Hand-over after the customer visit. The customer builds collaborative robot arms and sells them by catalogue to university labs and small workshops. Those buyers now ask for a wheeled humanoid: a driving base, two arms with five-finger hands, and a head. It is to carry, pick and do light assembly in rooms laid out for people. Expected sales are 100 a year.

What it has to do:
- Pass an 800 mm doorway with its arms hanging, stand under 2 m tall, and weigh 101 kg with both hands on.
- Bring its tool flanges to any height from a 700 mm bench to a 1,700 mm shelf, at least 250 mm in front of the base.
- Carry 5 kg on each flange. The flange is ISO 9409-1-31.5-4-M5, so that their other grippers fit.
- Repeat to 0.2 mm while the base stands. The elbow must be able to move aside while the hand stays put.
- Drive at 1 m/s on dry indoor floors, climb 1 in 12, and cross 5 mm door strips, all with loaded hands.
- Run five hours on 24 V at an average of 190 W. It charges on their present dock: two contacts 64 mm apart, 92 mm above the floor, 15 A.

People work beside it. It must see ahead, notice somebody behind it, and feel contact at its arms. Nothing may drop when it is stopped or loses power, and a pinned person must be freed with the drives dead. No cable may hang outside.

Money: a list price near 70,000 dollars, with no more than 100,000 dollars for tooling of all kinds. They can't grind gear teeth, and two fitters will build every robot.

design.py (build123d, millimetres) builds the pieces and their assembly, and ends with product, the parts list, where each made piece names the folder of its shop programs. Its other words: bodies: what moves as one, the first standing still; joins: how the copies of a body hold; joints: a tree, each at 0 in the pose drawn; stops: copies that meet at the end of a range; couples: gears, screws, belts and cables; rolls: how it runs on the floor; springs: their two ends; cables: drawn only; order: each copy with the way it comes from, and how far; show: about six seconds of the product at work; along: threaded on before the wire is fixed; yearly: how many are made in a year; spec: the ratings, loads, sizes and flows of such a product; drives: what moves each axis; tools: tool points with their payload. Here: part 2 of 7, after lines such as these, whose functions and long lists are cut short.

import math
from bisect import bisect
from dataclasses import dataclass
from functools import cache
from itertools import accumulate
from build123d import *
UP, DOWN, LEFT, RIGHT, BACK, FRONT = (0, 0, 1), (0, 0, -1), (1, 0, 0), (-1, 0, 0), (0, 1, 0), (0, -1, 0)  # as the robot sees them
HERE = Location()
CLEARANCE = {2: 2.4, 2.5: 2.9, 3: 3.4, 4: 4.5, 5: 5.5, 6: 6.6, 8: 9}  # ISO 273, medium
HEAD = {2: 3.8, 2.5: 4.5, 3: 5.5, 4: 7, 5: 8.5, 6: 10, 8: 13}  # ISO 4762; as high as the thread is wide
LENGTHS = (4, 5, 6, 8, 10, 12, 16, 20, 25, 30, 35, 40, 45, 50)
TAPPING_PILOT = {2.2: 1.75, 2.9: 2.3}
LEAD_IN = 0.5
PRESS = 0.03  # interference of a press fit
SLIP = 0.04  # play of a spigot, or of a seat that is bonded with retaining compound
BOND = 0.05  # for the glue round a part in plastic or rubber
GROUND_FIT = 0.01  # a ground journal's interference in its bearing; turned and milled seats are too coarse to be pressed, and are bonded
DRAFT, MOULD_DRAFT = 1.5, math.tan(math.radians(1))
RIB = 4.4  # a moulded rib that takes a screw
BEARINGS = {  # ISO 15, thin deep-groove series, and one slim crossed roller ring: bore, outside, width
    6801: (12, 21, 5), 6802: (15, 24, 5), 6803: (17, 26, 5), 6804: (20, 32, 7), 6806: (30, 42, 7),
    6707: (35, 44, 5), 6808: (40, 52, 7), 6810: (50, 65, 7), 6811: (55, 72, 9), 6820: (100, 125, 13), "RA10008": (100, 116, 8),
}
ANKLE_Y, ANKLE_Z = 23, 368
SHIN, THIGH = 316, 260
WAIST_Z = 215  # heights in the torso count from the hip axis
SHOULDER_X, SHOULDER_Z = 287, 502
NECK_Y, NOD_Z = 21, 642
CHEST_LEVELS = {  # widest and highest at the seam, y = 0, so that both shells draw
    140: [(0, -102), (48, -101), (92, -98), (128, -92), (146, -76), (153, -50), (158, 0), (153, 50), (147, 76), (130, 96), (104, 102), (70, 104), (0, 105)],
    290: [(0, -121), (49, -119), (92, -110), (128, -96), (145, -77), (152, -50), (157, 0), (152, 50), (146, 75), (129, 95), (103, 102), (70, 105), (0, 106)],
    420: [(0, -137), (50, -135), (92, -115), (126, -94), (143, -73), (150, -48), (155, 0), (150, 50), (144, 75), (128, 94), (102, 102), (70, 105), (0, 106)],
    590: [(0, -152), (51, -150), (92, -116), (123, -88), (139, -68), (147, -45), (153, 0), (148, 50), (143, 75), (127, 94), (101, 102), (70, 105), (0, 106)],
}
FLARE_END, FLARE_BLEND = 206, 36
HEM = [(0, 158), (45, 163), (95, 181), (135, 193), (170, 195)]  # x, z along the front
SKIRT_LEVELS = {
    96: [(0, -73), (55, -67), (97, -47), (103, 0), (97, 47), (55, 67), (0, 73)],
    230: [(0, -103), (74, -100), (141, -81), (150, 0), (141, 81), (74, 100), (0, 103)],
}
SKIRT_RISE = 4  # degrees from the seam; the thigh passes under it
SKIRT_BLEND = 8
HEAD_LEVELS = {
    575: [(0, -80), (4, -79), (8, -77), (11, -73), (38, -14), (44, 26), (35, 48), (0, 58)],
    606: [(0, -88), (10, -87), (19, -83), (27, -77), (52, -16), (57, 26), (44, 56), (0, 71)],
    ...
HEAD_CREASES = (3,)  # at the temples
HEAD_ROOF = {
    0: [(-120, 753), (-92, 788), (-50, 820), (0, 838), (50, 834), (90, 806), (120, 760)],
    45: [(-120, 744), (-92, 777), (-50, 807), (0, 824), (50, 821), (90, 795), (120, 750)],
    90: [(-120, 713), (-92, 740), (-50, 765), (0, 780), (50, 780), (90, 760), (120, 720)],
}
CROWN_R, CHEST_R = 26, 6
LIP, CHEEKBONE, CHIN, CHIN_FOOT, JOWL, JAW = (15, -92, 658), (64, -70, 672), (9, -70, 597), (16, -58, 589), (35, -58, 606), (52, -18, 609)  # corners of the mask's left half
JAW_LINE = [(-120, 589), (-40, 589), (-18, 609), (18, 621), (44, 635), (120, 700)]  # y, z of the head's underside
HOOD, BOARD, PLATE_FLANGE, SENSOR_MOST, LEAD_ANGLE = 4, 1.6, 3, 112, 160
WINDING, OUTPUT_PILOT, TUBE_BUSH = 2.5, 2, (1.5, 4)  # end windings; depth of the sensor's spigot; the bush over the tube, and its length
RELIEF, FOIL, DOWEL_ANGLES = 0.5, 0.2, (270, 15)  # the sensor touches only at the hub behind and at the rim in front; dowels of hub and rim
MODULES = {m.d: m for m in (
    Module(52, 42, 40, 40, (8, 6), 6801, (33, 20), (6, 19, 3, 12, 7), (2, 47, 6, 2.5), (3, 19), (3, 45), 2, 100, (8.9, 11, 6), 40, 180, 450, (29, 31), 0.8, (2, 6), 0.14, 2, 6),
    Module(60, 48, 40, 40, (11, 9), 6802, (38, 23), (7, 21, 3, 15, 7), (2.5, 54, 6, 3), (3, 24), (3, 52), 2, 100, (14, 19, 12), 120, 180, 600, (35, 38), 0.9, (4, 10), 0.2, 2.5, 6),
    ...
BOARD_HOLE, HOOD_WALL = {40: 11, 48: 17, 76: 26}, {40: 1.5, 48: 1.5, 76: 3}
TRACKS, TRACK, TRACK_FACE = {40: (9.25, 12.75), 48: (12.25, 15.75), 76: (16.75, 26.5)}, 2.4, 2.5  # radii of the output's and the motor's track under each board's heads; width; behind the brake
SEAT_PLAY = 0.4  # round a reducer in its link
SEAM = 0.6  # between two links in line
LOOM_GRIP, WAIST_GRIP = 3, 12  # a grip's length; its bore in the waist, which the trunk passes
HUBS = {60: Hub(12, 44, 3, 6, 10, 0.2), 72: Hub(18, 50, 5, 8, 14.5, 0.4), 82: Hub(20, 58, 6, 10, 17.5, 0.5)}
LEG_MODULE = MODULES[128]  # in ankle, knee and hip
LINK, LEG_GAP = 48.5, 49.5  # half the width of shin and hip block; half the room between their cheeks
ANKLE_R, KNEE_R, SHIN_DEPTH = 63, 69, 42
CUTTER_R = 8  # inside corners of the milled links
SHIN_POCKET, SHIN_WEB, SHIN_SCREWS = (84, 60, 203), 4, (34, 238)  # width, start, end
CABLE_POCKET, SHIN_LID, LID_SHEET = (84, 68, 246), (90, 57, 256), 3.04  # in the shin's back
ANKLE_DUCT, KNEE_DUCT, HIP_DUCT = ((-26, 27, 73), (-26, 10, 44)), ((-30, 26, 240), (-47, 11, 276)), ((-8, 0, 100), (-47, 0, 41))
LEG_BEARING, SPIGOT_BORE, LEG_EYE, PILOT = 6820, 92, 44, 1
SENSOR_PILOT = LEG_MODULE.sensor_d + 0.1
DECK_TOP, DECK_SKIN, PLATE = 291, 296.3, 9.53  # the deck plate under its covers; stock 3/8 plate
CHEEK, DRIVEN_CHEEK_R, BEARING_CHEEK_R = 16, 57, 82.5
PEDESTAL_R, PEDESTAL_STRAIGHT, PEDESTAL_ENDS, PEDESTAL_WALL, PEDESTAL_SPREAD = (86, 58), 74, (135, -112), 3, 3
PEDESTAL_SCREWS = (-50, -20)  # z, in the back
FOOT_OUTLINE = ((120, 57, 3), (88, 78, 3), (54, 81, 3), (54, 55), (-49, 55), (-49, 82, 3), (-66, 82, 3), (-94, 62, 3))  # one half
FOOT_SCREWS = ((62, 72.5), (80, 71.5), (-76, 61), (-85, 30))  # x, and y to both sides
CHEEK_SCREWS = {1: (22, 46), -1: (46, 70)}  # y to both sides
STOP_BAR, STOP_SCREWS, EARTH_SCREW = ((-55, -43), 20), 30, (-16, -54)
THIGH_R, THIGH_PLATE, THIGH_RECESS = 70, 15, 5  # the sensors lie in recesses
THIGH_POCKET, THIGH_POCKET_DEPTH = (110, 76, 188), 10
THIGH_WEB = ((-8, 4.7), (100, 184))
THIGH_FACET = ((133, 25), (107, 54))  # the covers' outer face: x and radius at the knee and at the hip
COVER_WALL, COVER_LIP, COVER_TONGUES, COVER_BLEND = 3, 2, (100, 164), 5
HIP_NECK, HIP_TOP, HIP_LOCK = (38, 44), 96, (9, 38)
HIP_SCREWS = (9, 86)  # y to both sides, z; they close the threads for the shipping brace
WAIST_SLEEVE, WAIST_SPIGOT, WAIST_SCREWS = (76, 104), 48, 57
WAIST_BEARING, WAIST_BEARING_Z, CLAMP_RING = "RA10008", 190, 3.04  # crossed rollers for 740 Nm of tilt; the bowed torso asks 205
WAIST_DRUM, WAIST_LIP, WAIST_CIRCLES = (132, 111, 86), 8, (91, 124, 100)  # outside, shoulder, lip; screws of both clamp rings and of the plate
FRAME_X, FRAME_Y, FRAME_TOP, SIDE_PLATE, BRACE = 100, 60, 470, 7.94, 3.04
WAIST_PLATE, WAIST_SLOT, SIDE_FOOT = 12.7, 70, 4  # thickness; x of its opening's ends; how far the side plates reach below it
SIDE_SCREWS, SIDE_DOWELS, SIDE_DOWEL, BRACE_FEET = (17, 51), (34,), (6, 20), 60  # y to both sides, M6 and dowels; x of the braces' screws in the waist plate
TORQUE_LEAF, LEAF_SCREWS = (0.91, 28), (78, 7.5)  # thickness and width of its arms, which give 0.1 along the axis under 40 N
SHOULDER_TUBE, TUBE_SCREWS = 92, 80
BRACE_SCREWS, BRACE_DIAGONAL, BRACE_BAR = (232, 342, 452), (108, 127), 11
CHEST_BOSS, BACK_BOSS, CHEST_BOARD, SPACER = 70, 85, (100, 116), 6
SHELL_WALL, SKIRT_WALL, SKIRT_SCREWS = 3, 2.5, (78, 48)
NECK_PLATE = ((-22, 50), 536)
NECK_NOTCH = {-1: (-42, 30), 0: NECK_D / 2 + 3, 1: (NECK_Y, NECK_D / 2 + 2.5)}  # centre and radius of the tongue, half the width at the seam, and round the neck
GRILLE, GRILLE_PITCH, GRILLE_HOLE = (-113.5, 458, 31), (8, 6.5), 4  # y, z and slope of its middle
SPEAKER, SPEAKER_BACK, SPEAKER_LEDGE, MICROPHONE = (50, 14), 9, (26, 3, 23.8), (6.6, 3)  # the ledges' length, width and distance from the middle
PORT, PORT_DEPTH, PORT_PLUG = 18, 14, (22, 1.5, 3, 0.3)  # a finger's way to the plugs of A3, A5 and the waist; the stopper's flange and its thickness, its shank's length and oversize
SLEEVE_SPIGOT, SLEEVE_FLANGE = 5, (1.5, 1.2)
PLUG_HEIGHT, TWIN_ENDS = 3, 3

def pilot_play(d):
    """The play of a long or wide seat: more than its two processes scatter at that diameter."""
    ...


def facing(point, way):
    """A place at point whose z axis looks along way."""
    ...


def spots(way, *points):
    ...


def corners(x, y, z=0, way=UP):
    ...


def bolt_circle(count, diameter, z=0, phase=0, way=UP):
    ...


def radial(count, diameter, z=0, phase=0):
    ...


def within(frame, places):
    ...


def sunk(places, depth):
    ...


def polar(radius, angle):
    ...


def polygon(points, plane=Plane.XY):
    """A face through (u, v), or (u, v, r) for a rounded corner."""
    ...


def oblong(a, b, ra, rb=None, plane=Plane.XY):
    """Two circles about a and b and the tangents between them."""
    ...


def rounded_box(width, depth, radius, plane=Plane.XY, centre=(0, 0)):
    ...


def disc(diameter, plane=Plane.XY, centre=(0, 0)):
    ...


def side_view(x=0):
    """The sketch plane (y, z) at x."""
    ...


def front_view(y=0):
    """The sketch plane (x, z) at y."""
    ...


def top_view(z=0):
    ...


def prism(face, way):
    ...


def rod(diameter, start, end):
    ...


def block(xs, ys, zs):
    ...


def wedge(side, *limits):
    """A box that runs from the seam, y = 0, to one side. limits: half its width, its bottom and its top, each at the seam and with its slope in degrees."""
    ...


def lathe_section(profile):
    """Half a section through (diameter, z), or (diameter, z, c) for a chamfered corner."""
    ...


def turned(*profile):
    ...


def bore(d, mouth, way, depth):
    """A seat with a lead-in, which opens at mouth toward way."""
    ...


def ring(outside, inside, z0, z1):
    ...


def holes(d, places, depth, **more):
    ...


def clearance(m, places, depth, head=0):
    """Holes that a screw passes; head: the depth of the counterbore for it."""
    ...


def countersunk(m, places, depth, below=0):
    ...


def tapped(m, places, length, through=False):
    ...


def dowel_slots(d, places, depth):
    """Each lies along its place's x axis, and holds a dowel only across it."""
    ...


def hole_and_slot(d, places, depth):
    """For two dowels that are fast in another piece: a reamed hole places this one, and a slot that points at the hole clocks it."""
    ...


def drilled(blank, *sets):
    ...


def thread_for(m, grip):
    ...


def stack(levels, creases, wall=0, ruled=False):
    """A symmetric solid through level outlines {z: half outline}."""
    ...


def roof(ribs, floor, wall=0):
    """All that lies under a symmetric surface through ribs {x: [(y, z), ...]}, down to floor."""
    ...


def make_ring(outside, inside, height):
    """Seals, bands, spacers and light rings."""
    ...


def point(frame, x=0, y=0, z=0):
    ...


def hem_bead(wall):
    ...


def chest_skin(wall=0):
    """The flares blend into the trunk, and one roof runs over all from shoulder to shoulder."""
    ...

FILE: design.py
def hem_cut(side):
    """All under the lower edge of the front (-1) or the back (1) shell."""
    curve = [Vector(-x, 0, z) for x, z in HEM[:0:-1]] + [Vector(x, 0, z) for x, z in HEM]
    rest = [curve[-1], Vector(curve[-1].X, 0, 100), Vector(curve[0].X, 0, 100), curve[0]]
    edge = Edge.make_spline(curve) if side < 0 else Edge.make_line(curve[0], curve[-1])
    return prism(Face(Wire([edge, *(Edge.make_line(a, b) for a, b in zip(rest, rest[1:]))])), (0, side * 200, -200 * MOULD_DRAFT))


@cache
def chest_form(side):
    """The front (-1) or back (1) half of the skin, between the shoulders' openings, with the bead along its hem."""
    with BuildPart() as form:
        add([chest_skin(), hem_bead(0)])
        add(wedge(side, (FLARE_END, -1), (min(CHEST_LEVELS) + 1, 3), (600, 0)), mode=Mode.INTERSECT)
    return form.part


@cache
def chest_room():
    with BuildPart() as room:
        add([chest_skin(SHELL_WALL), hem_bead(SHELL_WALL)])
    return room.part


def skirt_form(wall=0):
    low, high = SKIRT_LEVELS
    form = (stack(SKIRT_LEVELS, (2, 4), 1.1 * wall, ruled=True) & wedge(-1, (199, 0), (low + 0.5 + wall, SKIRT_RISE), (high - 0.5 + wall, -3))).solid()
    blended = [edge for edge in form.edges() if edge.center().Y < -1 and edge.center().Z < high - 20]
    return form.fillet(SKIRT_BLEND - wall, blended)


def through_head(outline):
    return prism(polygon(outline, side_view(-100)), (200, 0, 0))


def mask_facets(wall):
    """The planes of nose and chin, and of cheek and jaw to both sides; each looks outward."""
    opposite = lambda corner: (-corner[0], *corner[1:])
    left = [(LIP, CHIN, CHEEKBONE), (JOWL, CHIN_FOOT, JAW)]
    facets = [(LIP, opposite(LIP), CHIN), (CHIN, opposite(CHIN), CHIN_FOOT), *left, *([opposite(corner) for corner in facet[::-1]] for facet in left)]
    return [Plane(origin=a, z_dir=(Vector(b) - Vector(a)).cross(Vector(c) - Vector(a))).offset(-wall) for a, b, c in facets]


@cache
def masked_head(wall=0, pinch=1):
    with BuildPart() as form:
        add(stack({z: [(pinch * x, y) for x, y in half] for z, half in HEAD_LEVELS.items()}, HEAD_CREASES, 1.1 * wall))
        for facet in mask_facets(wall):
            split(bisect_by=facet, keep=Keep.BOTTOM)
    return form.part


@cache
def head_skin(wall=0):
    with BuildPart() as skin:
        add(masked_head(wall))
        add(roof(HEAD_ROOF, 560, 1.1 * wall), mode=Mode.INTERSECT)
        fillet(skin.faces().sort_by(Axis.Z)[-1].edges(), CROWN_R - wall)
        add(through_head([*((y, z + 1.2 * wall) for y, z in JAW_LINE), (120, 500), (-120, 500)]), mode=Mode.SUBTRACT)
    return skin.part


# ================================================================ joint modules
def mount_places(m, depth):
    return bolt_circle(m.mount[2], m.mount[1], -depth)


def tie_places(m, depth):
    return bolt_circle(2, m.mount[1], -depth, 1.5 * 360 / m.mount[2])


def hub_places(m, depth=0):
    return bolt_circle(6, m.hub[1], -depth)


def rim_places(m, z=0):
    return bolt_circle(6, m.rim[1], z, 30)


def hub_dowel_place(m, depth):
    return bolt_circle(1, m.hub[1], -depth, DOWEL_ANGLES[0])


def rim_dowel_places(m, z=0):
    return bolt_circle(2, m.rim[1], z, DOWEL_ANGLES[1])


def rim_dowel_holes(m, frame, thick):
    """Two dowels centre and clock a link, so thick, on the sensor whose face is at frame."""
    return holes(m.dowel[0], within(frame, rim_dowel_places(m, thick)), thick, reamed=True)


def rim_hole_and_slot(m, frame, thick):
    """The same where the dowels' distance scatters more than two reamed holes take up."""
    return hole_and_slot(m.dowel[0], within(frame, rim_dowel_places(m, thick)), thick)


def socket_places(m, diameter):
    return radial(6, diameter, HUBS[m.d].screw_z)


def plate_places(m, depth):
    return bolt_circle(3, (m.body + m.stator[0]) / 2, -depth, 60, DOWN)


def board_places(m, depth):
    return bolt_circle(3, m.board_circle, -depth, 0, DOWN)


def brake_places(m, depth):
    return bolt_circle(2, m.brake_circle, -depth, 90, DOWN)


def plate_grip(m):
    """The small sizes carry the brake on the rear plate's whole face; the others have a flange."""
    return m.plate - m.end if m.tail > m.stator[0] else PLATE_FLANGE


def mount_grip(m):
    return m.seat - m.sensor - 1 - m.mount[3]


def seat_holes(m, frame):
    """The tapped holes that a link has for the module whose output face is at frame."""
    return tapped(m.mount[0], within(frame, mount_places(m, m.seat)), thread_for(m.mount[0], mount_grip(m)))


def seat_bore(m, frame, length):
    """The recess for the reducer, and the pilot for the motor housing."""
    wide, end = m.d + SEAT_PLAY, -m.seat - length
    return turned((0, 1), (wide, 1), (wide, -m.seat), (m.body, -m.seat, LEAD_IN), (m.body, end), (0, end)).moved(frame)


def cable_flat(m, flat):
    return block((-flat, -m.d), (-m.d, m.d), (0, -2 * m.board))


def stack_top(m):
    """The stator's laminations stop on a shoulder here; its end winding stays 1 off the floor."""
    return -m.front - 1 - WINDING


@cache
def make_motor_housing(size):
    m = MODULES[size]
    outside, nose = BEARINGS[m.bearing][1], 2 - m.gear_end
    with BuildPart() as housing:
        revolve(lathe_section([
            (outside - 3, nose), (m.spigot - SLIP, nose, LEAD_IN), (m.spigot - SLIP, -m.gear_end), (m.d, -m.gear_end, 0.3), (m.d, -m.seat, 0.3),
            (m.body - pilot_play(m.body), -m.seat), (m.body - pilot_play(m.body), -m.end, LEAD_IN), (m.stator[0] + SLIP, -m.end, LEAD_IN),
            (m.stator[0] + SLIP, stack_top(m)), (m.stator[0] - 1.5, stack_top(m)), (m.stator[0] - 1.5, -m.front),
            (outside + SLIP / 2, -m.front, 0.3), (outside + SLIP / 2, -m.gear_end - 1), (outside - 3, -m.gear_end - 1),
        ]), Axis.Z)
    flange = m.seat - m.gear_end
    return drilled(
        housing.part, clearance(m.mount[0], mount_places(m, m.gear_end), flange), tapped(m.mount[0], tie_places(m, m.gear_end), flange, through=True),
        tapped(m.small, plate_places(m, m.end), thread_for(m.small, plate_grip(m))))


def rotor_seat(m):
    return m.shaft + 2 + m.shaft // 10


@cache
def make_rotor_shaft(size):
    """From the front, each against a shoulder: wave generator, bearing, rotor, bearing, brake hub, encoder ring. The cable tube's bush sits in its end."""
    m = MODULES[size]
    end_d, journal, seat, bore = m.shaft_end + PRESS, m.shaft + GROUND_FIT, rotor_seat(m) - SLIP, m.tube[0] + 0.5
    front, rear, bush = 0.25 * m.lengths[1] + 3 - m.gear_end, 0.2 - m.brake, m.tube[0] + TUBE_BUSH[0]
    with BuildPart() as shaft:
        revolve(lathe_section([
            (bore, front), (end_d, front, 0.3), (end_d, 3 - m.gear_end), (journal, 3 - m.gear_end), (journal, -m.front), (seat, -m.front), (seat, -m.front - 0.5),
            (seat + 2, -m.front - 0.5), (seat + 2, -m.front - 2.5), (seat, -m.front - 2.5), (seat, -m.end, 0.3), (journal, -m.end), (journal, 1 - m.plate),
            (end_d, 1 - m.plate), (end_d, rear, 0.3), (bush, rear, 0.3), (bush, rear + TUBE_BUSH[1]), (bore, rear + TUBE_BUSH[1]),
        ]), Axis.Z)
    return shaft.part


@cache
def make_rear_plate(size):
    m = MODULES[size]
    outside, back = BEARINGS[m.bearing][1], -m.end - plate_grip(m)
    boss = [(m.stator[0], back), (m.stator[0], -m.plate, 0.3)] if back > -m.plate else []
    with BuildPart() as plate:
        revolve(lathe_section([
            (outside + SLIP / 2, 1 - m.end, 0.3), (m.stator[0], 1 - m.end, 0.3), (m.stator[0], -m.end), (m.body - 0.2, -m.end), (m.body - 0.2, back, 0.3), *boss,
            (outside - 3, -m.plate), (outside - 3, 1.5 - m.plate), (outside + SLIP / 2, 1.5 - m.plate),
        ]), Axis.Z)
    thick = m.plate - m.end
    return drilled(plate.part, clearance(m.small, plate_places(m, -back), plate_grip(m) + 1), tapped(m.small, brake_places(m, m.plate), thick + 1, through=True),
                   holes(m.lead + 1, bolt_circle(1, m.lead_circle, -m.plate, LEAD_ANGLE, DOWN), thick + 1))

def slot_ends(m):
    """The sensor's slots: radius of their middle, width, and the angle from a spoke to the centre of a round end."""
    radius, wide = (m.hub_d + m.rim_bore) / 4, (m.rim_bore - m.hub_d) / 2
    return radius, wide, math.degrees(math.asin((wide + m.spoke) / 2 / radius))


def sensor_window(m):
    """The first of six round-ended slots; the spokes between them stand on the rim's screws."""
    radius, wide, lean = slot_ends(m)
    inner, outer = ([Vector(*polar(radius + way * wide / 2, k * (30 - lean))) for k in (-way, 0, way)] for way in (-1, 1))
    tips = [Vector(*polar(radius, way * (30 - lean))) + Vector(*polar(wide / 2, way * (120 - lean))) for way in (1, -1)]
    arcs = (outer, (outer[2], tips[0], inner[0]), inner, (inner[2], tips[1], outer[0]))
    return Face(Wire([Edge.make_three_point_arc(*arc) for arc in arcs]))


def sensor_windows(m):
    return [Rot(0, 0, 60 * k) * sensor_window(m) for k in range(6)]


@cache
def sensor_blank(size):
    """The disc as it is turned. Its spigot centres it in the reducer."""
    m = MODULES[size]
    outside, bore, pilot, back = m.sensor_d - SLIP, m.tube[0] + 1, m.pilot - SLIP / 2, -m.sensor - OUTPUT_PILOT
    with BuildPart() as blank:
        revolve(lathe_section([
            (bore, -RELIEF, LEAD_IN), (m.rim_bore + 1, -RELIEF), (m.rim_bore + 1, 0), (outside, 0, LEAD_IN), (outside, RELIEF - m.sensor, 0.3), (m.hub_d - 1, RELIEF - m.sensor),
            (m.hub_d - 1, -m.sensor), (pilot, -m.sensor), (pilot, back, 0.3), (bore, back, 0.3),
        ]), Axis.Z)
    return blank.part


@cache
def make_torque_sensor(size):
    """A hub and a rim, joined by six waisted spokes. The reducer's dowel clocks it in a slot that points at the spigot."""
    m = MODULES[size]
    with BuildPart() as sensor:
        add(sensor_blank(size))
        extrude(sensor_windows(m), m.sensor, DOWN, mode=Mode.SUBTRACT)
    return drilled(
        sensor.part, clearance(m.hub[0], hub_places(m, RELIEF), m.sensor - RELIEF, m.hub[0] + 0.5 - RELIEF), dowel_slots(m.dowel[0], hub_dowel_place(m, RELIEF), m.sensor - RELIEF),
        tapped(m.rim[0], rim_places(m), m.sensor - RELIEF, through=True), holes(m.dowel[0], rim_dowel_places(m), m.sensor - RELIEF, reamed=True))


def rim_grip(m):
    """Under the heads of a socket hub's screws."""
    return 2 * m.rim[0] + 1


@cache
def make_socket_hub(size):
    m, hub, outside = MODULES[size], HUBS[size], size - SLIP
    with BuildPart() as blank:
        revolve(lathe_section([(hub.bore, 0, LEAD_IN), (outside, 0, 0.3), (outside, hub.length, 1), (hub.bore, hub.length, LEAD_IN)]), Axis.Z)
    return drilled(blank.part, clearance(m.rim[0], rim_places(m, hub.length), hub.length, hub.length - rim_grip(m)), rim_dowel_holes(m, HERE, hub.length),
                   tapped(hub.screw, socket_places(m, outside), (size - hub.bore) / 2 + 0.3, through=True))


@cache
def make_gauge_bridge(size):
    """A flexible circuit in the sensor's relief. Its tabs carry the foil gauges on both flanks of each spoke, and its tail takes the lead at the bore."""
    m = MODULES[size]
    (radius, wide, lean), top = slot_ends(m), FOIL - RELIEF
    with BuildPart() as bridge:
        add(ring(2 * radius + 1, m.hub_d - 1, -RELIEF, top))
        add(block((-1.2, 1.2), (m.tube[0] / 2 + 1, m.hub_d / 2), (-RELIEF, top)))
        for way in (1, -1):
            tab = ring(wide - BOND, wide - BOND - 2 * FOIL, RELIEF + 1 - m.sensor, top) & block((-wide / 3, wide / 3), (0, -way * wide), (0, -m.sensor))
            add([tab.moved(place) for place in bolt_circle(6, 2 * radius, 0, 30 + way * lean)])
    return bridge.part


def output_ring(m, play):
    """The crossed roller bearing's inner ring and the flexible cup, from outside; play: all round it."""
    front, length, race = m.sensor, m.lengths[1], 0.06 * m.d
    middle, cup = front + 0.3 * length, m.cup
    return [(m.output_d + 2 * play, -front), (m.output_d + 2 * play, race / 2 - middle), (m.output_d + race + 2 * play, -middle), (m.output_d + 2 * play, -race / 2 - middle),
            (m.output_d + 2 * play, -front - length / 2 - play), (cup + 2 * play, -front - length / 2 - play), (cup + 2 * play, 3 - m.gear_end)]


@cache
def make_ring_gear(size):
    """The reducer's fixed part: ring gear and the crossed roller bearing's outer ring."""
    m = MODULES[size]
    front, inside = -m.sensor - 1, output_ring(m, 0.05)
    with BuildPart() as gear:
        revolve(lathe_section([
            (m.output_d + 6, front), (m.d, front, 0.3), (m.d, -m.gear_end, 0.3), (m.spigot, -m.gear_end), (m.spigot, 2.5 - m.gear_end), (inside[-1][0], 2.5 - m.gear_end),
            *inside[-2:0:-1], (inside[0][0], front - 2.5), (m.output_d + 6, front - 2.5),
        ]), Axis.Z)
    screw = m.mount[0]
    return drilled(gear.part, clearance(screw, mount_places(m, -front), m.lengths[1], m.mount[3]), clearance(screw, tie_places(m, -front), m.lengths[1], tie_depth(m)))


def tie_depth(m):
    return m.seat - m.sensor - 1.2 - max(length for length in LENGTHS if length < mount_grip(m))


def hub_grip(m):
    return m.sensor - m.hub[0] - 0.5


@cache
def make_flexspline(size):
    """Its face has the recess for the sensor's spigot; the cable tube comes from behind, up to the lip under it."""
    m = MODULES[size]
    outside = output_ring(m, 0)
    cup, floor, recess = m.cup - 1.2, outside[-2][1] - 1, -m.sensor - OUTPUT_PILOT - 0.3
    with BuildPart() as spline:
        revolve(lathe_section([(m.pilot, -m.sensor, 0.3), *outside, (cup, 3 - m.gear_end), (cup, floor), (m.tube[0] + SLIP, floor), (m.tube[0] + SLIP, tube_top(m)),
                               (m.tube[1], tube_top(m)), (m.tube[1], recess), (m.pilot, recess)]), Axis.Z)
        bores = holes(m.hub[0], hub_places(m, m.sensor), thread_for(m.hub[0], hub_grip(m))) + holes(m.dowel[0], hub_dowel_place(m, m.sensor), m.dowel[1] / 2)
        add([hole.solid() for hole in bores], mode=Mode.SUBTRACT)
    return spline.part


def tube_top(m):
    return -m.sensor - OUTPUT_PILOT - 1.5


@cache
def make_wave_generator(size):
    m = MODULES[size]
    with BuildPart() as generator:
        add(ring(m.cup - 1.3, m.shaft_end, 3 - m.gear_end, 3 + 0.25 * m.lengths[1] - m.gear_end))
    return generator.part


@cache
def make_stator(size):
    """The stack of laminations, with its end windings."""
    m = MODULES[size]
    (outside, bore), top, foot = m.stator, stack_top(m), 2 + WINDING - m.end
    with BuildPart() as stator:
        revolve(lathe_section([(bore + 2, top + WINDING, 0.5), (outside - 3, top + WINDING, 0.5), (outside - 3, top), (outside, top), (outside, foot), (outside - 3, foot),
                               (outside - 3, foot - WINDING, 0.5), (bore + 2, foot - WINDING, 0.5), (bore + 2, foot), (bore, foot), (bore, top), (bore + 2, top)]), Axis.Z)
    return stator.part


@cache
def make_rotor(size):
    m = MODULES[size]
    with BuildPart() as rotor:
        add(ring(m.stator[1] - 0.8, rotor_seat(m), 3.5 - m.end, -m.front - 2.5))
    return rotor.part


def disc_room(m):
    """From the brake's counter plate to its armature."""
    return -m.plate - round(0.1 * m.lengths[4] + 0.3, 1), -m.plate - round(0.25 * m.lengths[4] + 1, 1)


def brake_grip(m):
    return m.lengths[4] - m.small - 0.3


def board_thread(m):
    return thread_for(m.small, BOARD + HOOD)


@cache
def make_brake_coil(size):
    """A spring-applied brake: a steel counter plate with its spigot, the room for the disc, then armature, springs and coil."""
    m = MODULES[size]
    room, bore, spigot, (counter, armature) = 2 * m.brake_flat - 2, m.shaft + 4, BEARINGS[m.bearing][1] - 3 - SLIP, disc_room(m)
    dish = 2 * TRACKS[m.tail][1] + TRACK + 1
    with BuildPart() as coil:
        revolve(lathe_section([(bore, 1 - m.plate), (spigot, 1 - m.plate, 0.3), (spigot, -m.plate), (m.brake_d, -m.plate), (m.brake_d, -m.brake, 0.3), (dish, -m.brake), (dish, 1 - m.brake),
                               (bore, 1 - m.brake), (bore, armature), (room, armature), (room, counter), (bore, counter)]), Axis.Z)
        add(cable_flat(m, m.brake_flat), mode=Mode.SUBTRACT)
        add([rod(HEAD[m.small] + 0.6, point(place), point(place, z=m.small + 0.3)) for place in plate_places(m, m.plate)], mode=Mode.SUBTRACT)
        x, y = polar(m.lead_circle / 2, LEAD_ANGLE)
        extrude(oblong((x, y), (x - 20, y), m.lead / 2 + 0.5, plane=top_view(-m.plate)), m.lengths[4], DOWN, mode=Mode.SUBTRACT)
    return drilled(coil.part, clearance(m.small, brake_places(m, m.brake), m.lengths[4], m.small + 0.3), holes(m.small, board_places(m, m.brake), board_thread(m)))


def hub_outline(m, z, play=0):
    """The brake's hub is round, with two flats."""
    return (disc(m.shaft + 3 + play, top_view(z)) & rounded_box(m.shaft + 1.2 + play, m.tail, 1, top_view(z))).face()


@cache
def make_brake_hub(size):
    m = MODULES[size]
    with BuildPart() as hub:
        extrude(hub_outline(m, 1 - m.plate) - disc(m.shaft_end, top_view(1 - m.plate)), m.lengths[4] - 1, DOWN)
    return hub.part


@cache
def make_brake_disc(size):
    """It floats on the hub's flats, so that the armature pinches it against the counter plate."""
    m = MODULES[size]
    counter, armature = disc_room(m)
    with BuildPart() as lining:
        extrude(disc(min(2 * m.brake_flat - 3, m.lead_circle - m.lead - 1.5), top_view(counter - 0.1)) - hub_outline(m, counter - 0.1, SLIP), counter - armature - 0.2, DOWN)
    return lining.part


@cache
def make_motor_encoder_ring(size):
    """A cup on the rotor shaft, against the brake's hub; its magnet of one pole pair, the only one under the board, lies in one plane with the output's track."""
    m = MODULES[size]
    bore, track, back = m.shaft_end + PRESS + SLIP, 2 * TRACKS[m.tail][1], -m.brake
    with BuildPart() as cup:
        revolve(lathe_section([(bore, back + 2), (m.shaft + 2.5, back + 2), (m.shaft + 2.5, back + 0.2), (track + TRACK, back + 0.2), (track + TRACK, back - TRACK_FACE),
                               (track - TRACK, back - TRACK_FACE), (track - TRACK, back - 0.7), (bore, back - 0.7)]), Axis.Z)
    return cup.part


def tube_end(m):
    return 0.5 - m.brake - TRACK_FACE


@cache
def make_output_encoder_ring(size):
    """A code disc that is read by light. Its lip lies on the cable tube's end; it runs 0.8 clear of the rotor shaft, and its track 1.1 or more of the motor's track."""
    m = MODULES[size]
    bore, outside, top, face = m.tube[0] + SLIP, 2 * TRACKS[m.tail][0] + TRACK, -m.brake - 0.6, -m.brake - TRACK_FACE
    with BuildPart() as track:
        revolve(lathe_section([(bore, top), (m.tube[0] + 2.4, top), (m.tube[0] + 2.4, face + 1), (outside, face + 1), (outside, face), (m.tube[1], face, 0.3),
                               (m.tube[1], tube_end(m)), (bore, tube_end(m))]), Axis.Z)
    return track.part


def make_tube_bush(size):
    """Carries the cable tube's free end, and shuts the reducer's grease off from the encoders."""
    return make_ring(MODULES[size].tube[0] + TUBE_BUSH[0], MODULES[size].tube[0] + 0.06, TUBE_BUSH[1])


def make_lip_seal(size):
    return make_ring(MODULES[size].output_d + 6, MODULES[size].output_d + 0.02, 2.5)


def make_lead_sleeve(size):
    """Lines the rear plate's hole for the motor's lead."""
    m = MODULES[size]
    return make_ring(m.lead + 1 - BOND, m.lead + 0.1, m.plate - m.end + 1)


def make_liner(bore, length):
    """Keeps twisting cables off the edges of a bore."""
    return make_ring(bore - BOND, bore - 1, length)


def make_sensor_liner(size):
    m = MODULES[size]
    return make_liner(m.tube[0] + 1, m.sensor + OUTPUT_PILOT + FOIL - RELIEF)


def make_loom_grip(seat, bore):
    """Holds a loom where it enters or leaves a joint, so that the twist stays in the cable tube and off the plugs."""
    return make_ring(seat - BOND, bore, LOOM_GRIP)


@cache
def make_cable_tube(size):
    m = MODULES[size]
    outside, bore = m.tube
    with BuildPart() as tube:
        revolve(lathe_section([(bore, tube_top(m)), (outside, tube_top(m), 0.3), (outside, tube_end(m), 0.3), (bore, tube_end(m))]), Axis.Z)
    return tube.part


@cache
def make_encoder_hood(size):
    """Sets the board's read heads at their gap, and leads the heat of its power stage into the brake's body and the housing; the cables pass its opening."""
    m = MODULES[size]
    with BuildPart() as hood:
        with BuildSketch(top_view(-m.board)) as outline:
            Circle(m.tail / 2)
            Circle(m.tail / 2 - HOOD_WALL[m.tail], mode=Mode.SUBTRACT)
            with PolarLocations(m.board_circle / 2, 3):
                Circle(m.small + 0.6)
            fillet([corner for corner in outline.vertices() if math.hypot(corner.X, corner.Y) > m.board_circle / 2 - m.small and abs(corner.Y) > 0.1], 2.2)
        extrude(amount=HOOD)
        add(cable_flat(m, m.flat), mode=Mode.SUBTRACT)
    return drilled(hood.part, clearance(m.small, board_places(m, m.board), HOOD))


@cache
def make_drive_board(tail):
    m = next(m for m in MODULES.values() if m.tail == tail)
    with BuildPart() as board:
        with BuildSketch():
            Circle(tail / 2)
            with Locations((-m.flat - tail / 2, 0)):
                Rectangle(tail, tail, mode=Mode.SUBTRACT)
            Circle(BOARD_HOLE[tail] / 2, mode=Mode.SUBTRACT)
            with PolarLocations(m.board_circle / 2, 3):
                Circle(m.small / 2 + 0.1, mode=Mode.SUBTRACT)
        extrude(amount=BOARD)
    return board.part


@cache
def make_pivot_sleeve(size, number, spigot_length, reach, bore):
    """Bonded into a barrel's end up to its flange at z = 0, it carries the far cheek's bearing, which stops on the collar at reach."""
    m, (journal, _, width) = MODULES[size], BEARINGS[number]
    spigot, wide, (proud, thick) = m.body - pilot_play(m.body), m.body - 4, SLEEVE_FLANGE
    with BuildPart() as sleeve:
        revolve(lathe_section([
            (spigot, -spigot_length, LEAD_IN), (spigot, 0), (m.body + 2 * proud, 0), (m.body + 2 * proud, thick), (journal + 3, thick), (journal + 3, reach), (journal - SLIP, reach),
            (journal - SLIP, reach + width, LEAD_IN), (bore, reach + width, LEAD_IN), (bore, 0.8), (wide, 0.8 + (bore - wide) / 4), (wide, -spigot_length),
        ]), Axis.Z)
    return sleeve.part


# ================================================================ leg
def across(x, z=0, turn=0):
    """The output face of a module that lies along x and drives the left side."""
    return Pos(x, 0, z) * Rot(0, 90, 0) * Rot(0, 0, turn)


ANKLE_X = LINK + LEG_MODULE.seat
ANKLE_FACE, KNEE_FACE, HIP_FACE = across(ANKLE_X), across(LEG_GAP + THIGH_RECESS, SHIN, 180), across(LEG_GAP + THIGH_RECESS)
WAIST_FACE = Pos(0, 0, WAIST_Z)
FOOT_TOP = DECK_TOP + PLATE - ANKLE_Z  # the pedestal's pieces count from the ankle axis
CHEEK_X = {1: ANKLE_X - PILOT + CHEEK / 2, -1: -LEG_GAP - CHEEK / 2}
THIGH_OUT = LEG_GAP + THIGH_PLATE


def drum_outline(x, radius, z, half, far):
    """A drum about (0, z) on a bar that runs to far."""
    with BuildSketch(side_view(x)) as outline:
        with Locations((0, z)):
            Circle(radius)
        with Locations((0, (z + far) / 2)):
            Rectangle(2 * half, abs(far - z))
        fillet([v for v in outline.vertices() if abs(abs(v.X) - half) < 0.01 and abs(v.Y - far) > 1], CUTTER_R)
    return outline.sketch.face()


def spigot(z):
    """The journal for the right cheek's bearing."""
    journal, _, width = BEARINGS[LEG_BEARING]
    seat = journal - pilot_play(journal)
    profile = [(0, LINK), (journal + 6, LINK), (journal + 6, LEG_GAP), (seat, LEG_GAP), (seat, LEG_GAP + width, 0.3), (0, LEG_GAP + width)]
    return turned(*profile).moved(Pos(0, 0, z) * Rot(0, -90, 0))


def bearing_seat(z):
    _, outside, width = BEARINGS[LEG_BEARING]
    return bore(outside + pilot_play(outside), (-LEG_GAP, 0, z), LEFT, width) + rod(outside - 6, (-LEG_GAP, 0, z), (-99, 0, z))


def drum_bore(z):
    """The room for a module's motor, and for its board in the journal."""
    return [bore(LEG_MODULE.body, (LINK, 0, z), LEFT, 2 * LINK - 6), rod(SPIGOT_BORE, (0, 0, z), (-99, 0, z))]


def pocket(sizes, plane, less=0):
    width, start, end = sizes
    return rounded_box(width - less, end - start - less, CUTTER_R, plane, (0, (start + end) / 2))


def duct(d, start, end):
    return holes(d, [facing(start, Vector(start) - Vector(end))], round(math.dist(start, end), 1))


def shin_lid_places():
    return spots(BACK, *((x, SHIN_DEPTH, z) for x in (-12, 24) for z in (SHIN_LID[1] + 5, SHIN_LID[2] - 5)))


def guide_places(y):
    return spots(FRONT, *((side * SHIN_SCREWS[0], y, SHIN_SCREWS[1]) for side in (1, -1)))


@cache
def make_shin():
    m = LEG_MODULE
    with BuildPart() as shin:
        extrude(drum_outline(-LINK, ANKLE_R, 0, SHIN_DEPTH, SHIN / 2), 2 * LINK, LEFT)
        extrude(drum_outline(-LINK, KNEE_R, SHIN, SHIN_DEPTH, SHIN / 2), 2 * LINK, LEFT)
        add([spigot(0), spigot(SHIN)])
        add([*drum_bore(0), *drum_bore(SHIN), seat_bore(m, KNEE_FACE, 1)], mode=Mode.SUBTRACT)
        extrude(pocket(SHIN_POCKET, front_view(-SHIN_WEB)), SHIN_DEPTH, FRONT, mode=Mode.SUBTRACT)
        extrude(pocket(CABLE_POCKET, front_view(SHIN_WEB)), SHIN_DEPTH, BACK, mode=Mode.SUBTRACT)
        extrude(pocket(SHIN_LID, front_view(SHIN_DEPTH - LID_SHEET)), 10, BACK, mode=Mode.SUBTRACT)
    return drilled(
        shin.part, seat_holes(m, ANKLE_FACE), seat_holes(m, KNEE_FACE), clearance(4, guide_places(-SHIN_DEPTH), SHIN_DEPTH + SHIN_WEB, 4.5),
        tapped(3, sunk(shin_lid_places(), LID_SHEET), 7), duct(11, *ANKLE_DUCT), duct(11, *KNEE_DUCT))


@cache
def make_shin_lid():
    with BuildPart() as lid:
        extrude(pocket(SHIN_LID, front_view(SHIN_DEPTH - LID_SHEET), 0.8), LID_SHEET, BACK)
    return drilled(lid.part, countersunk(3, shin_lid_places(), LID_SHEET))


@cache
def make_cable_guide():
    (x, y, _), z, top = KNEE_DUCT[0], SHIN_SCREWS[1] - PLATE / 2, SHIN_DEPTH - 4
    with BuildPart() as guide:
        extrude(polygon([(-38, SHIN_WEB), (38, SHIN_WEB), (38, 22), (-10, 22), (-14, top), (-38, top)], top_view(z)), PLATE, UP)
        extrude(oblong((x + 1, y), (x + 1, top), 6.5, plane=top_view(z)), PLATE, UP, mode=Mode.SUBTRACT)
    return drilled(guide.part, tapped(4, guide_places(SHIN_WEB), 10))


def cheek_foot_places(side, z):
    return spots(DOWN, *((CHEEK_X[side], way * y, z) for y in CHEEK_SCREWS[side] for way in (1, -1)))


def cheek_cover_places(side, y):
    return spots(BACK, *((CHEEK_X[side], y, z) for z in PEDESTAL_SCREWS))


def arch(x, radius, foot, spread=0):
    """Round above the ankle axis, straight below it."""
    rest = [Vector(x, -radius, 0), Vector(x, -radius - spread, foot), Vector(x, radius + spread, foot), Vector(x, radius, 0)]
    return Wire([*(Edge.make_line(a, b) for a, b in zip(rest, rest[1:])), Edge.make_three_point_arc(rest[-1], (x, 0, radius), rest[0])])


@cache
def make_driven_cheek():
    m = LEG_MODULE
    with BuildPart() as cheek:
        extrude(Face(arch(ANKLE_X - PILOT, DRIVEN_CHEEK_R + 2, FOOT_TOP)), CHEEK, LEFT)
        add([rod(SENSOR_PILOT, (0, 0, 0), (ANKLE_X, 0, 0)), rod(LEG_EYE, (0, 0, 0), (199, 0, 0))], mode=Mode.SUBTRACT)
    return drilled(
        cheek.part, clearance(6, within(ANKLE_FACE, rim_places(m, CHEEK - PILOT)), CHEEK - PILOT, 6.5), rim_hole_and_slot(m, ANKLE_FACE, CHEEK - PILOT),
        tapped(8, cheek_foot_places(1, FOOT_TOP), 13), tapped(4, cheek_cover_places(1, DRIVEN_CHEEK_R + 2), 9))


@cache
def make_bearing_cheek():
    with BuildPart() as cheek:
        extrude(Face(arch(-LEG_GAP, BEARING_CHEEK_R, FOOT_TOP)), CHEEK, RIGHT)
        add(bearing_seat(0), mode=Mode.SUBTRACT)
    return drilled(cheek.part, tapped(8, cheek_foot_places(-1, FOOT_TOP), 13), tapped(4, cheek_cover_places(-1, BEARING_CHEEK_R), 9))


def foot_outline(z):
    return polygon([*FOOT_OUTLINE, *((x, -y, *r) for x, y, *r in FOOT_OUTLINE[::-1])], top_view(z))


def foot_places(z):
    return spots(UP, *((x, side * y, z) for x, y in FOOT_SCREWS for side in (1, -1)))


def stop_bar_places(z):
    return spots(DOWN, *((side * STOP_SCREWS, sum(STOP_BAR[0]) / 2, z) for side in (1, -1)))


@cache
def make_foot_plate():
    with BuildPart() as foot:
        extrude(foot_outline(FOOT_TOP), PLATE, DOWN)
    under = FOOT_TOP - PLATE
    return drilled(foot.part, clearance(8, foot_places(FOOT_TOP), PLATE), countersunk(8, cheek_foot_places(1, under) + cheek_foot_places(-1, under), PLATE),
                   countersunk(5, stop_bar_places(under), PLATE))


def earth_place():
    return spots(FRONT, (EARTH_SCREW[0], STOP_BAR[0][0], EARTH_SCREW[1]))


@cache
def make_stop_bar():
    """The shin lies on it beyond the end of its range."""
    with BuildPart() as bar:
        add(block((-LINK, LINK), STOP_BAR[0], (FOOT_TOP, FOOT_TOP + STOP_BAR[1])))
    return drilled(bar.part, tapped(5, stop_bar_places(FOOT_TOP), 12), tapped(4, earth_place(), 12, through=True))


def pedestal_skin(side, wall=0):
    end, foot = PEDESTAL_ENDS[side < 0] - side * wall, DECK_SKIN - ANKLE_Z
    rows = ((side * (LEG_GAP + 0.5 + wall * (side > 0)), PEDESTAL_R[0] - wall), (side * PEDESTAL_STRAIGHT, PEDESTAL_R[0] - wall), (end, PEDESTAL_R[1] - 0.6 * wall))
    skin = Solid.make_loft([arch(x, radius, foot, PEDESTAL_SPREAD) for x, radius in rows], ruled=True)
    return skin.fillet(COVER_BLEND - wall, [edge for edge in skin.faces().sort_by(Axis.X)[-(side > 0)].edges() if edge.center().Z > foot + 1])


def pedestal_cover(side, cheek_r, seat):
    with BuildPart() as room:
        add(pedestal_skin(side, PEDESTAL_WALL))
        add([rod(13, point(p, 0, 0, 0.2), point(p, 0, 0, 20)) for p in cheek_cover_places(side, cheek_r)], mode=Mode.SUBTRACT)
    with BuildPart() as cover:
        add(pedestal_skin(side))
        add(room.part, mode=Mode.SUBTRACT)
        if side > 0:
            extrude(Face(arch(0, LEG_MODULE.d / 2 + 1, -99)), PEDESTAL_STRAIGHT, LEFT, mode=Mode.SUBTRACT)
            add(block((0, PEDESTAL_STRAIGHT), (-LEG_MODULE.d / 2 - 1, LEG_MODULE.d / 2 + 1), (-99, FOOT_TOP + 1)), mode=Mode.SUBTRACT)
        add([hole.solid() for hole in holes(CLEARANCE[4], cheek_cover_places(side, seat + 12), 12 + seat - cheek_r, counterbore=(8.4, 12))], mode=Mode.SUBTRACT)
    return cover.part


PEDESTAL_SEATS = {1: DRIVEN_CHEEK_R + 2 + 5, -1: BEARING_CHEEK_R + 2.5}


@cache
def make_left_pedestal_cover():
    return pedestal_cover(1, DRIVEN_CHEEK_R + 2, PEDESTAL_SEATS[1])


@cache
def make_right_pedestal_cover():
    return pedestal_cover(-1, BEARING_CHEEK_R, PEDESTAL_SEATS[-1])


def web_places(side, x):
    (y0, y1), (z0, z1) = THIGH_WEB
    return spots((side, 0, 0), *((side * x, (y0 + y1) / 2, z) for z in (z0 + 10, (z0 + z1) / 2, z1 - 10)))


def tongue_places(side, y=THIGH_R):
    return spots(BACK, *((side * (THIGH_OUT - 4.5), y, z) for z in COVER_TONGUES))


def thigh_plate(side, bores, *more):
    (y0, y1), (z0, z1) = THIGH_WEB
    floor = THIGH_OUT - THIGH_POCKET_DEPTH
    with BuildPart() as plate:
        extrude(oblong((0, 0), (0, THIGH), THIGH_R, plane=side_view(side * LEG_GAP)), THIGH_PLATE, (side, 0, 0))
        extrude(pocket(THIGH_POCKET, side_view(side * floor)), THIGH_PLATE, (side, 0, 0), mode=Mode.SUBTRACT)
        extrude(oblong(((y0 + y1) / 2, z0), ((y0 + y1) / 2, z1), (y1 - y0) / 2 + 0.2, plane=side_view()), LEG_GAP + PILOT, (side, 0, 0), mode=Mode.SUBTRACT)
        add(bores, mode=Mode.SUBTRACT)
    return drilled(plate.part, clearance(6, web_places(side, floor), floor - LEG_GAP - PILOT), holes(2.5, tongue_places(side), THIGH_R - THIGH_POCKET[0] / 2, counterbore=(6, 7)), *more)


THIGH_FACES = across(LEG_GAP + THIGH_RECESS), across(LEG_GAP + THIGH_RECESS, THIGH)  # for the sensors of knee and hip


@cache
def make_left_thigh_plate():
    m = LEG_MODULE
    bores = [turned((0, -9), (SENSOR_PILOT, -9), (SENSOR_PILOT, 0), (LEG_EYE, 0), (LEG_EYE, 20), (0, 20)).moved(face) for face in THIGH_FACES]
    thick = THIGH_PLATE - THIGH_RECESS
    return thigh_plate(1, bores, *(clearance(m.rim[0], within(face, rim_places(m, thick)), thick) + rim_hole_and_slot(m, face, thick) for face in THIGH_FACES))


@cache
def make_right_thigh_plate():
    return thigh_plate(-1, [bearing_seat(0), bearing_seat(THIGH)])


@cache
def make_thigh_web():
    half = LEG_GAP + PILOT
    with BuildPart() as web:
        add(block((-half, half), *THIGH_WEB))
    return drilled(web.part, tapped(6, web_places(1, half) + web_places(-1, half), 14))


def thigh_cover_skin(wall=0):
    (knee_x, knee_r), (hip_x, hip_r) = THIGH_FACET
    facet = Plane(origin=(knee_x - wall, 0, 0), x_dir=BACK, z_dir=(THIGH, 0, knee_x - hip_x))
    rims = [oblong((0, 0), (0, THIGH), THIGH_R - 1.5 - 1.15 * wall, plane=side_view(x)) for x in (THIGH_OUT, THIGH_OUT + COVER_LIP)]
    skin = Solid.make_loft([face.outer_wire() for face in (*rims, oblong((0, 0), (0, THIGH), knee_r - 0.5 * wall, hip_r - 0.7 * wall, facet))], ruled=True)
    return skin.fillet(COVER_BLEND - wall, skin.faces().sort_by(Axis.X)[-1].edges())

@cache
def make_thigh_cover():
    """Four ribs reach into the plate's pocket as tongues; those behind take screws."""
    wide, tip = THIGH_POCKET[0] / 2, THIGH_OUT - THIGH_POCKET_DEPTH + 0.5

    def rib(side, z, *rows):
        grow = [(x - tip) * MOULD_DRAFT * 0.6 for x, _ in rows]
        return Solid.make_loft([polygon([(side * u, z + v * (RIB / 2 + more)) for u, v in ((wide - 10 - more, -1), (end, -1), (end, 1), (wide - 10 - more, 1))], side_view(x)).outer_wire()
                                for (x, end), more in zip(rows, grow)], ruled=True)

    places = [(side, z) for z in COVER_TONGUES for side in (1, -1)]
    with BuildPart() as room:
        add(thigh_cover_skin(COVER_WALL))
        add([rib(*place, (THIGH_OUT, 99), (140, 99)) for place in places], mode=Mode.SUBTRACT)
    with BuildPart() as cover:
        add(thigh_cover_skin())
        add(room.part, mode=Mode.SUBTRACT)
        add([rib(*place, (tip, wide - 0.3), (THIGH_OUT, wide - 0.1)) for place in places])
    return drilled(cover.part, holes(TAPPING_PILOT[2.2], tongue_places(1, wide), 10.3), holes(TAPPING_PILOT[2.2], within(Rot(0, 0, 180), tongue_places(-1, wide)), 10.3))


def waist_places(z):
    return bolt_circle(6, WAIST_SCREWS, z, 30)


def hip_screw_places():
    return [facing((side * HIP_NECK[0], way * HIP_SCREWS[0], HIP_SCREWS[1]), (side, 0, 0)) for side in (1, -1) for way in (1, -1)]


@cache
def make_hip_block():
    m, (wide, deep) = LEG_MODULE, HIP_NECK
    with BuildPart() as hip:
        add(rod(2 * KNEE_R, (-LINK, 0, 0), (LINK, 0, 0)))
        extrude(drum_outline(-wide, KNEE_R, 0, deep, HIP_TOP), 2 * wide, LEFT)
        add(spigot(0))
        add([*drum_bore(0), seat_bore(m, HIP_FACE, 1), bore(WAIST_SPIGOT, (0, 0, HIP_TOP), UP, 12)], mode=Mode.SUBTRACT)
    locks = spots(FRONT, *((side * HIP_LOCK[0], -KNEE_R + 6, HIP_LOCK[1]) for side in (1, -1)))
    return drilled(hip.part, seat_holes(m, HIP_FACE), tapped(5, waist_places(HIP_TOP), 12), duct(12, *HIP_DUCT), holes(7, locks, 7.5, through=False),
                   tapped(5, hip_screw_places(), 8.5))


WAIST_BEARING_TOP = WAIST_BEARING_Z + BEARINGS[WAIST_BEARING][2]


def inner_clamp_places(z):
    return bolt_circle(6, WAIST_CIRCLES[0], z, 30)


def outer_clamp_places(z):
    return bolt_circle(6, WAIST_CIRCLES[1], z, 0, DOWN)


def drum_places(z):
    return bolt_circle(6, WAIST_CIRCLES[2], z, 30)


@cache
def make_waist_sleeve():
    """It holds the module inside, and the torso's bearing round it. Two ports under the skirt lead to the board's plugs."""
    m, (slim, wide), seat, journal = MODULES[82], WAIST_SLEEVE, WAIST_Z - MODULES[82].seat, BEARINGS[WAIST_BEARING][0] - SLIP
    with BuildPart() as sleeve:
        revolve(lathe_section([
            (WAIST_SPIGOT - 6, HIP_TOP - 3), (WAIST_SPIGOT - SLIP, HIP_TOP - 3, LEAD_IN), (WAIST_SPIGOT - SLIP, HIP_TOP), (slim, HIP_TOP, LEAD_IN), (slim, seat - 24), (wide, seat + 8),
            (wide, WAIST_BEARING_Z), (journal, WAIST_BEARING_Z), (journal, WAIST_BEARING_TOP, LEAD_IN), (m.d + SEAT_PLAY, WAIST_BEARING_TOP, LEAD_IN), (m.d + SEAT_PLAY, seat),
            (m.body, seat, LEAD_IN), (m.body, HIP_TOP + 6), (WAIST_SPIGOT - 6, HIP_TOP + 6),
        ]), Axis.Z)
    return drilled(sleeve.part, seat_holes(m, WAIST_FACE), clearance(5, waist_places(HIP_TOP + 6), 6), tapped(3, inner_clamp_places(WAIST_BEARING_TOP), thread_for(3, CLAMP_RING)),
                   holes(PORT, radial(2, slim, WAIST_Z - m.board - BOARD - PLUG_HEIGHT), (slim - m.body) / 2 + 2))


@cache
def make_waist_drum():
    """It hangs under the waist plate, and leads the torso's weight and tilt past the sensor into the bearing's outer ring."""
    (outside, shoulder, lip), seat = WAIST_DRUM, BEARINGS[WAIST_BEARING][1] + SLIP
    with BuildPart() as drum:
        revolve(lathe_section([
            (seat, WAIST_BEARING_Z, LEAD_IN), (outside, WAIST_BEARING_Z, LEAD_IN), (outside, WAIST_Z - 12), (shoulder + 5, WAIST_Z), (lip, WAIST_Z, LEAD_IN), (lip, WAIST_Z - WAIST_LIP),
            (shoulder, WAIST_Z - WAIST_LIP), (shoulder, WAIST_BEARING_TOP), (seat, WAIST_BEARING_TOP),
        ]), Axis.Z)
    return drilled(drum.part, tapped(5, drum_places(WAIST_Z), WAIST_LIP, through=True), tapped(4, outer_clamp_places(WAIST_BEARING_Z), thread_for(4, CLAMP_RING)))


@cache
def make_inner_clamp_ring():
    with BuildPart() as clamp:
        add(ring(WAIST_SLEEVE[1], MODULES[82].d + 1, WAIST_BEARING_TOP, WAIST_BEARING_TOP + CLAMP_RING))
    return drilled(clamp.part, clearance(3, inner_clamp_places(WAIST_BEARING_TOP + CLAMP_RING), CLAMP_RING))


@cache
def make_outer_clamp_ring():
    with BuildPart() as clamp:
        add(ring(WAIST_DRUM[0] + 3, WAIST_DRUM[1], WAIST_BEARING_Z - CLAMP_RING, WAIST_BEARING_Z))
    return drilled(clamp.part, clearance(4, outer_clamp_places(WAIST_BEARING_Z - CLAMP_RING), CLAMP_RING))


# ================================================================ torso
FRAME_OUT = FRAME_X + SIDE_PLATE
WAIST_TOP = WAIST_Z + WAIST_PLATE
LEAF_TOP = WAIST_TOP + TORQUE_LEAF[0]
YAW_FACE = Pos(0, NECK_Y, NECK_PLATE[1] + SIDE_PLATE + MODULES[52].seat)
BRACE_MID = BRACE_SCREWS[1]


def waist_plate_places(side, x, ys=SIDE_SCREWS):
    return spots((side, 0, 0), *((side * x, way * y, WAIST_Z + WAIST_PLATE / 2) for y in ys for way in (1, -1)))


def brace_foot_places(side, y):
    return spots((0, side, 0), *((way * BRACE_FEET, side * y, WAIST_Z + WAIST_PLATE / 2) for way in (1, -1)))


def neck_plate_places(side, x):
    return spots((side, 0, 0), *((side * x, y, NECK_PLATE[1] + SIDE_PLATE / 2) for y in (-13, 13)))


def tube_places(x, way):
    return [facing((x, y, SHOULDER_Z + z), way) for y, z in (polar(TUBE_SCREWS / 2, 45 + 90 * k) for k in range(4))]


def brace_places(side, y, xs=(1, -1)):
    return spots((0, side, 0), *((x * (FRAME_X + SIDE_PLATE / 2), side * y, z) for x in xs for z in BRACE_SCREWS))


def diagonal_places(x, y, way):
    """Four places on the bars of a brace."""
    rise = round(x * BRACE_DIAGONAL[1] / BRACE_DIAGONAL[0])
    return spots(way, *((u * x, y, BRACE_MID + v * rise) for u in (1, -1) for v in (1, -1)))


@cache
def make_waist_plate():
    """It lies on the drum alone; the sensor's ring and the torque leaf's arms are free in its opening."""
    plane, (dowel_d, dowel_length) = top_view(WAIST_Z), SIDE_DOWEL
    with BuildPart() as plate:
        add(block((-FRAME_X, FRAME_X), (-FRAME_Y, FRAME_Y), (WAIST_Z, WAIST_TOP)))
        for window in (disc(MODULES[82].d + 2, plane), rounded_box(2 * WAIST_SLOT, TORQUE_LEAF[1] + 4, 2, plane)):
            extrude(window, WAIST_PLATE, UP, mode=Mode.SUBTRACT)
    edges = [tapped(6, waist_plate_places(side, FRAME_X), thread_for(6, SIDE_PLATE)) + tapped(4, brace_foot_places(side, FRAME_Y), 9)
             + holes(dowel_d, waist_plate_places(side, FRAME_X, SIDE_DOWELS), round(dowel_length - SIDE_PLATE + 1), through=False, reamed=True) for side in (1, -1)]
    return drilled(plate.part, clearance(5, drum_places(WAIST_TOP), WAIST_PLATE), tapped(5, corners(*LEAF_SCREWS, WAIST_TOP), WAIST_PLATE, through=True),
                   holes(2.5, corners(*SKIRT_SCREWS, WAIST_TOP), WAIST_PLATE, counterbore=(5, WAIST_PLATE - PLATE)), *edges)


@cache
def make_waist_ring():
    """Of the waist plate's stock: it raises the sensor's rim to the plate's top."""
    m = MODULES[82]
    with BuildPart() as spacer:
        add(ring(m.d, HUBS[82].bore, WAIST_Z, WAIST_TOP))
    return drilled(spacer.part, clearance(m.rim[0], rim_places(m, WAIST_TOP), WAIST_PLATE), rim_dowel_holes(m, WAIST_FACE, WAIST_PLATE))


@cache
def make_torque_leaf():
    """Stiff about the axis and soft along it: it turns the torso, and leaves its height, weight and tilt to the crossed roller bearing."""
    m, (thick, wide) = MODULES[82], TORQUE_LEAF
    with BuildPart() as leaf:
        with BuildSketch(top_view(WAIST_TOP)) as outline:
            Circle(m.d / 2)
            RectangleRounded(2 * LEAF_SCREWS[0] + 16, wide, 4)
            fillet([corner for corner in outline.vertices() if abs(corner.X) < m.d / 2], 4)
            Circle(HUBS[82].bore / 2, mode=Mode.SUBTRACT)
        extrude(amount=thick)
    return drilled(leaf.part, clearance(m.rim[0], rim_places(m, LEAF_TOP), thick), rim_dowel_holes(m, Pos(0, 0, WAIST_TOP), thick), clearance(5, corners(*LEAF_SCREWS, LEAF_TOP), thick))


@cache
def make_side_plate():
    plane = side_view(FRAME_X)
    with BuildPart() as plate:
        extrude(polygon([(-FRAME_Y, WAIST_Z - SIDE_FOOT), (FRAME_Y, WAIST_Z - SIDE_FOOT), (FRAME_Y, FRAME_TOP), (45, SHOULDER_Z + 16), (-45, SHOULDER_Z + 16), (-FRAME_Y, FRAME_TOP)], plane), SIDE_PLATE, LEFT)
        extrude(disc(SHOULDER_TUBE + 4, plane, (0, SHOULDER_Z)), SIDE_PLATE, LEFT)
        for window in (disc(MODULES[82].brake_d + 8, plane, (0, SHOULDER_Z)), *(pocket((84, *ends), plane) for ends in ((240, 334), (350, 444)))):
            extrude(window, SIDE_PLATE, LEFT, mode=Mode.SUBTRACT)
    return drilled(
        plate.part, clearance(6, waist_plate_places(1, FRAME_OUT), SIDE_PLATE), hole_and_slot(SIDE_DOWEL[0], waist_plate_places(1, FRAME_OUT, SIDE_DOWELS), SIDE_PLATE),
        countersunk(4, neck_plate_places(1, FRAME_OUT), SIDE_PLATE),
        clearance(6, tube_places(FRAME_X, RIGHT), SIDE_PLATE), tapped(4, brace_places(1, FRAME_Y, (1,)) + brace_places(-1, FRAME_Y, (1,)), 9))


@cache
def make_shoulder_tube():
    """z = 0 is the output face of the module in it."""
    m = MODULES[82]
    foot = FRAME_OUT - point(shoulder_root(1))[0]
    with BuildPart() as tube:
        revolve(lathe_section([(m.body, foot, LEAD_IN), (SHOULDER_TUBE, foot, LEAD_IN), (SHOULDER_TUBE, -SEAM, LEAD_IN), (m.d + SEAT_PLAY, -SEAM, LEAD_IN),
                               (m.d + SEAT_PLAY, -m.seat), (m.body, -m.seat, LEAD_IN)]), Axis.Z)
    return drilled(tube.part, seat_holes(m, HERE), tapped(6, bolt_circle(4, TUBE_SCREWS, foot, 45, DOWN), 14))


def collar_places(z, way):
    return spots(way, *((x, y, z) for x, y in ((-29, -12), (29, -12), (-24, 44), (24, 44))))


@cache
def make_neck_plate():
    (front, back), z = NECK_PLATE
    with BuildPart() as plate:
        add(block((-FRAME_X, FRAME_X), (front, back), (z, z + SIDE_PLATE)))
        add(rod(MODULES[52].body, (0, NECK_Y, z), (0, NECK_Y, z + SIDE_PLATE)), mode=Mode.SUBTRACT)
        for x in (-62, 62):
            extrude(rounded_box(40, 48, 8, top_view(z), (x, (front + back) / 2)), SIDE_PLATE, UP, mode=Mode.SUBTRACT)
    return drilled(plate.part, tapped(2, within(YAW_FACE, mount_places(MODULES[52], MODULES[52].seat)), SIDE_PLATE, through=True),
                   tapped(4, neck_plate_places(1, FRAME_X) + neck_plate_places(-1, FRAME_X), 10), holes(3.2, collar_places(z, DOWN), SIDE_PLATE))


@cache
def make_brace():
    (wide, high), plane = BRACE_DIAGONAL, front_view(FRAME_Y)
    slant, edge = math.hypot(wide, high), 16
    dx, dz = BRACE_BAR * slant / high, BRACE_BAR * slant / wide
    with BuildPart() as brace:
        add(block((-FRAME_OUT - 2, FRAME_OUT + 2), (FRAME_Y, FRAME_Y + BRACE), (WAIST_Z + 1, FRAME_TOP)))
        for way in (1, -1):
            x, z = wide - edge, high - edge
            upright = [(way * dx, 0), (way * x, (x - dx) * high / wide), (way * x, (dx - x) * high / wide)]
            level = [(0, way * dz), ((z - dz) * wide / high, way * z), ((dz - z) * wide / high, way * z)]
            for window in (upright, level):
                extrude(polygon([(u, BRACE_MID + v, 6) for u, v in window], plane), BRACE, BACK, mode=Mode.SUBTRACT)
    outside = FRAME_Y + BRACE
    return drilled(
        brace.part, clearance(4, brace_places(1, outside) + brace_foot_places(1, outside), BRACE), clearance(5, diagonal_places(CHEST_BOSS, outside, BACK), BRACE),
        tapped(3, diagonal_places(BACK_BOSS, outside, BACK), BRACE, through=True), tapped(3, diagonal_places(CHEST_BOARD[0] / 2 - 6, outside, BACK), BRACE, through=True))


def bare_board(width, length, places):
    with BuildPart() as board:
        extrude(rounded_box(width, length, 3), BOARD)
        add([hole.solid() for hole in holes(3.2, places, BOARD)], mode=Mode.SUBTRACT)
    return board.part


def board_corners(width, length):
    return corners(width / 2 - 6, length / 2 - 6, BOARD)


@cache
def make_chest_board():
    return bare_board(*CHEST_BOARD, board_corners(*CHEST_BOARD))


@cache
def make_waist_skirt():
    """The front half; the back half is the same. It hangs under the waist plate by two ribs."""
    feet, (x, y) = corners(*SKIRT_SCREWS, WAIST_Z)[2:], SKIRT_SCREWS
    ribs = [Solid.make_loft([polygon([(side * x + way * thick / 2, z) for way, z in ((1, foot), (1, 219), (-1, 219), (-1, foot))], front_view(at)).outer_wire()
                             for at, thick, foot in ((5 - y, RIB, WAIST_Z - 12), (-110, RIB + 1.3, WAIST_Z - 30))], ruled=True) for side in (1, -1)]
    with BuildPart() as room:
        add(skirt_form(SKIRT_WALL))
        add(ribs, mode=Mode.SUBTRACT)
    with BuildPart() as skirt:
        add(skirt_form())
        add([room.part, rod(WAIST_SLEEVE[0] + 3, (0, 0, 0), (0, 0, 110))], mode=Mode.SUBTRACT)
        add(wedge(-1, (199, 0), (0, 0), (WAIST_Z - FRAME_Y * math.tan(math.radians(0.6)), 0.6)), mode=Mode.INTERSECT)
    return drilled(skirt.part, holes(TAPPING_PILOT[2.2], feet, 8, through=False))


def notch_outline(side, z, more=0):
    y, radius = NECK_NOTCH[side]
    return oblong((0, y), (0, 0), radius + more, NECK_NOTCH[0] + more, top_view(z))


GRILLE_AT = Pos(0, *GRILLE[:2]) * Rot(90 - GRILLE[2], 0, 0)
SPEAKER_AT = Pos(0, SPEAKER_BACK, 0) * GRILLE_AT
MICROPHONE_AT = facing(point(SPEAKER_AT, 3.5 * GRILLE_PITCH[0], 2 * GRILLE_PITCH[1]), FRONT)
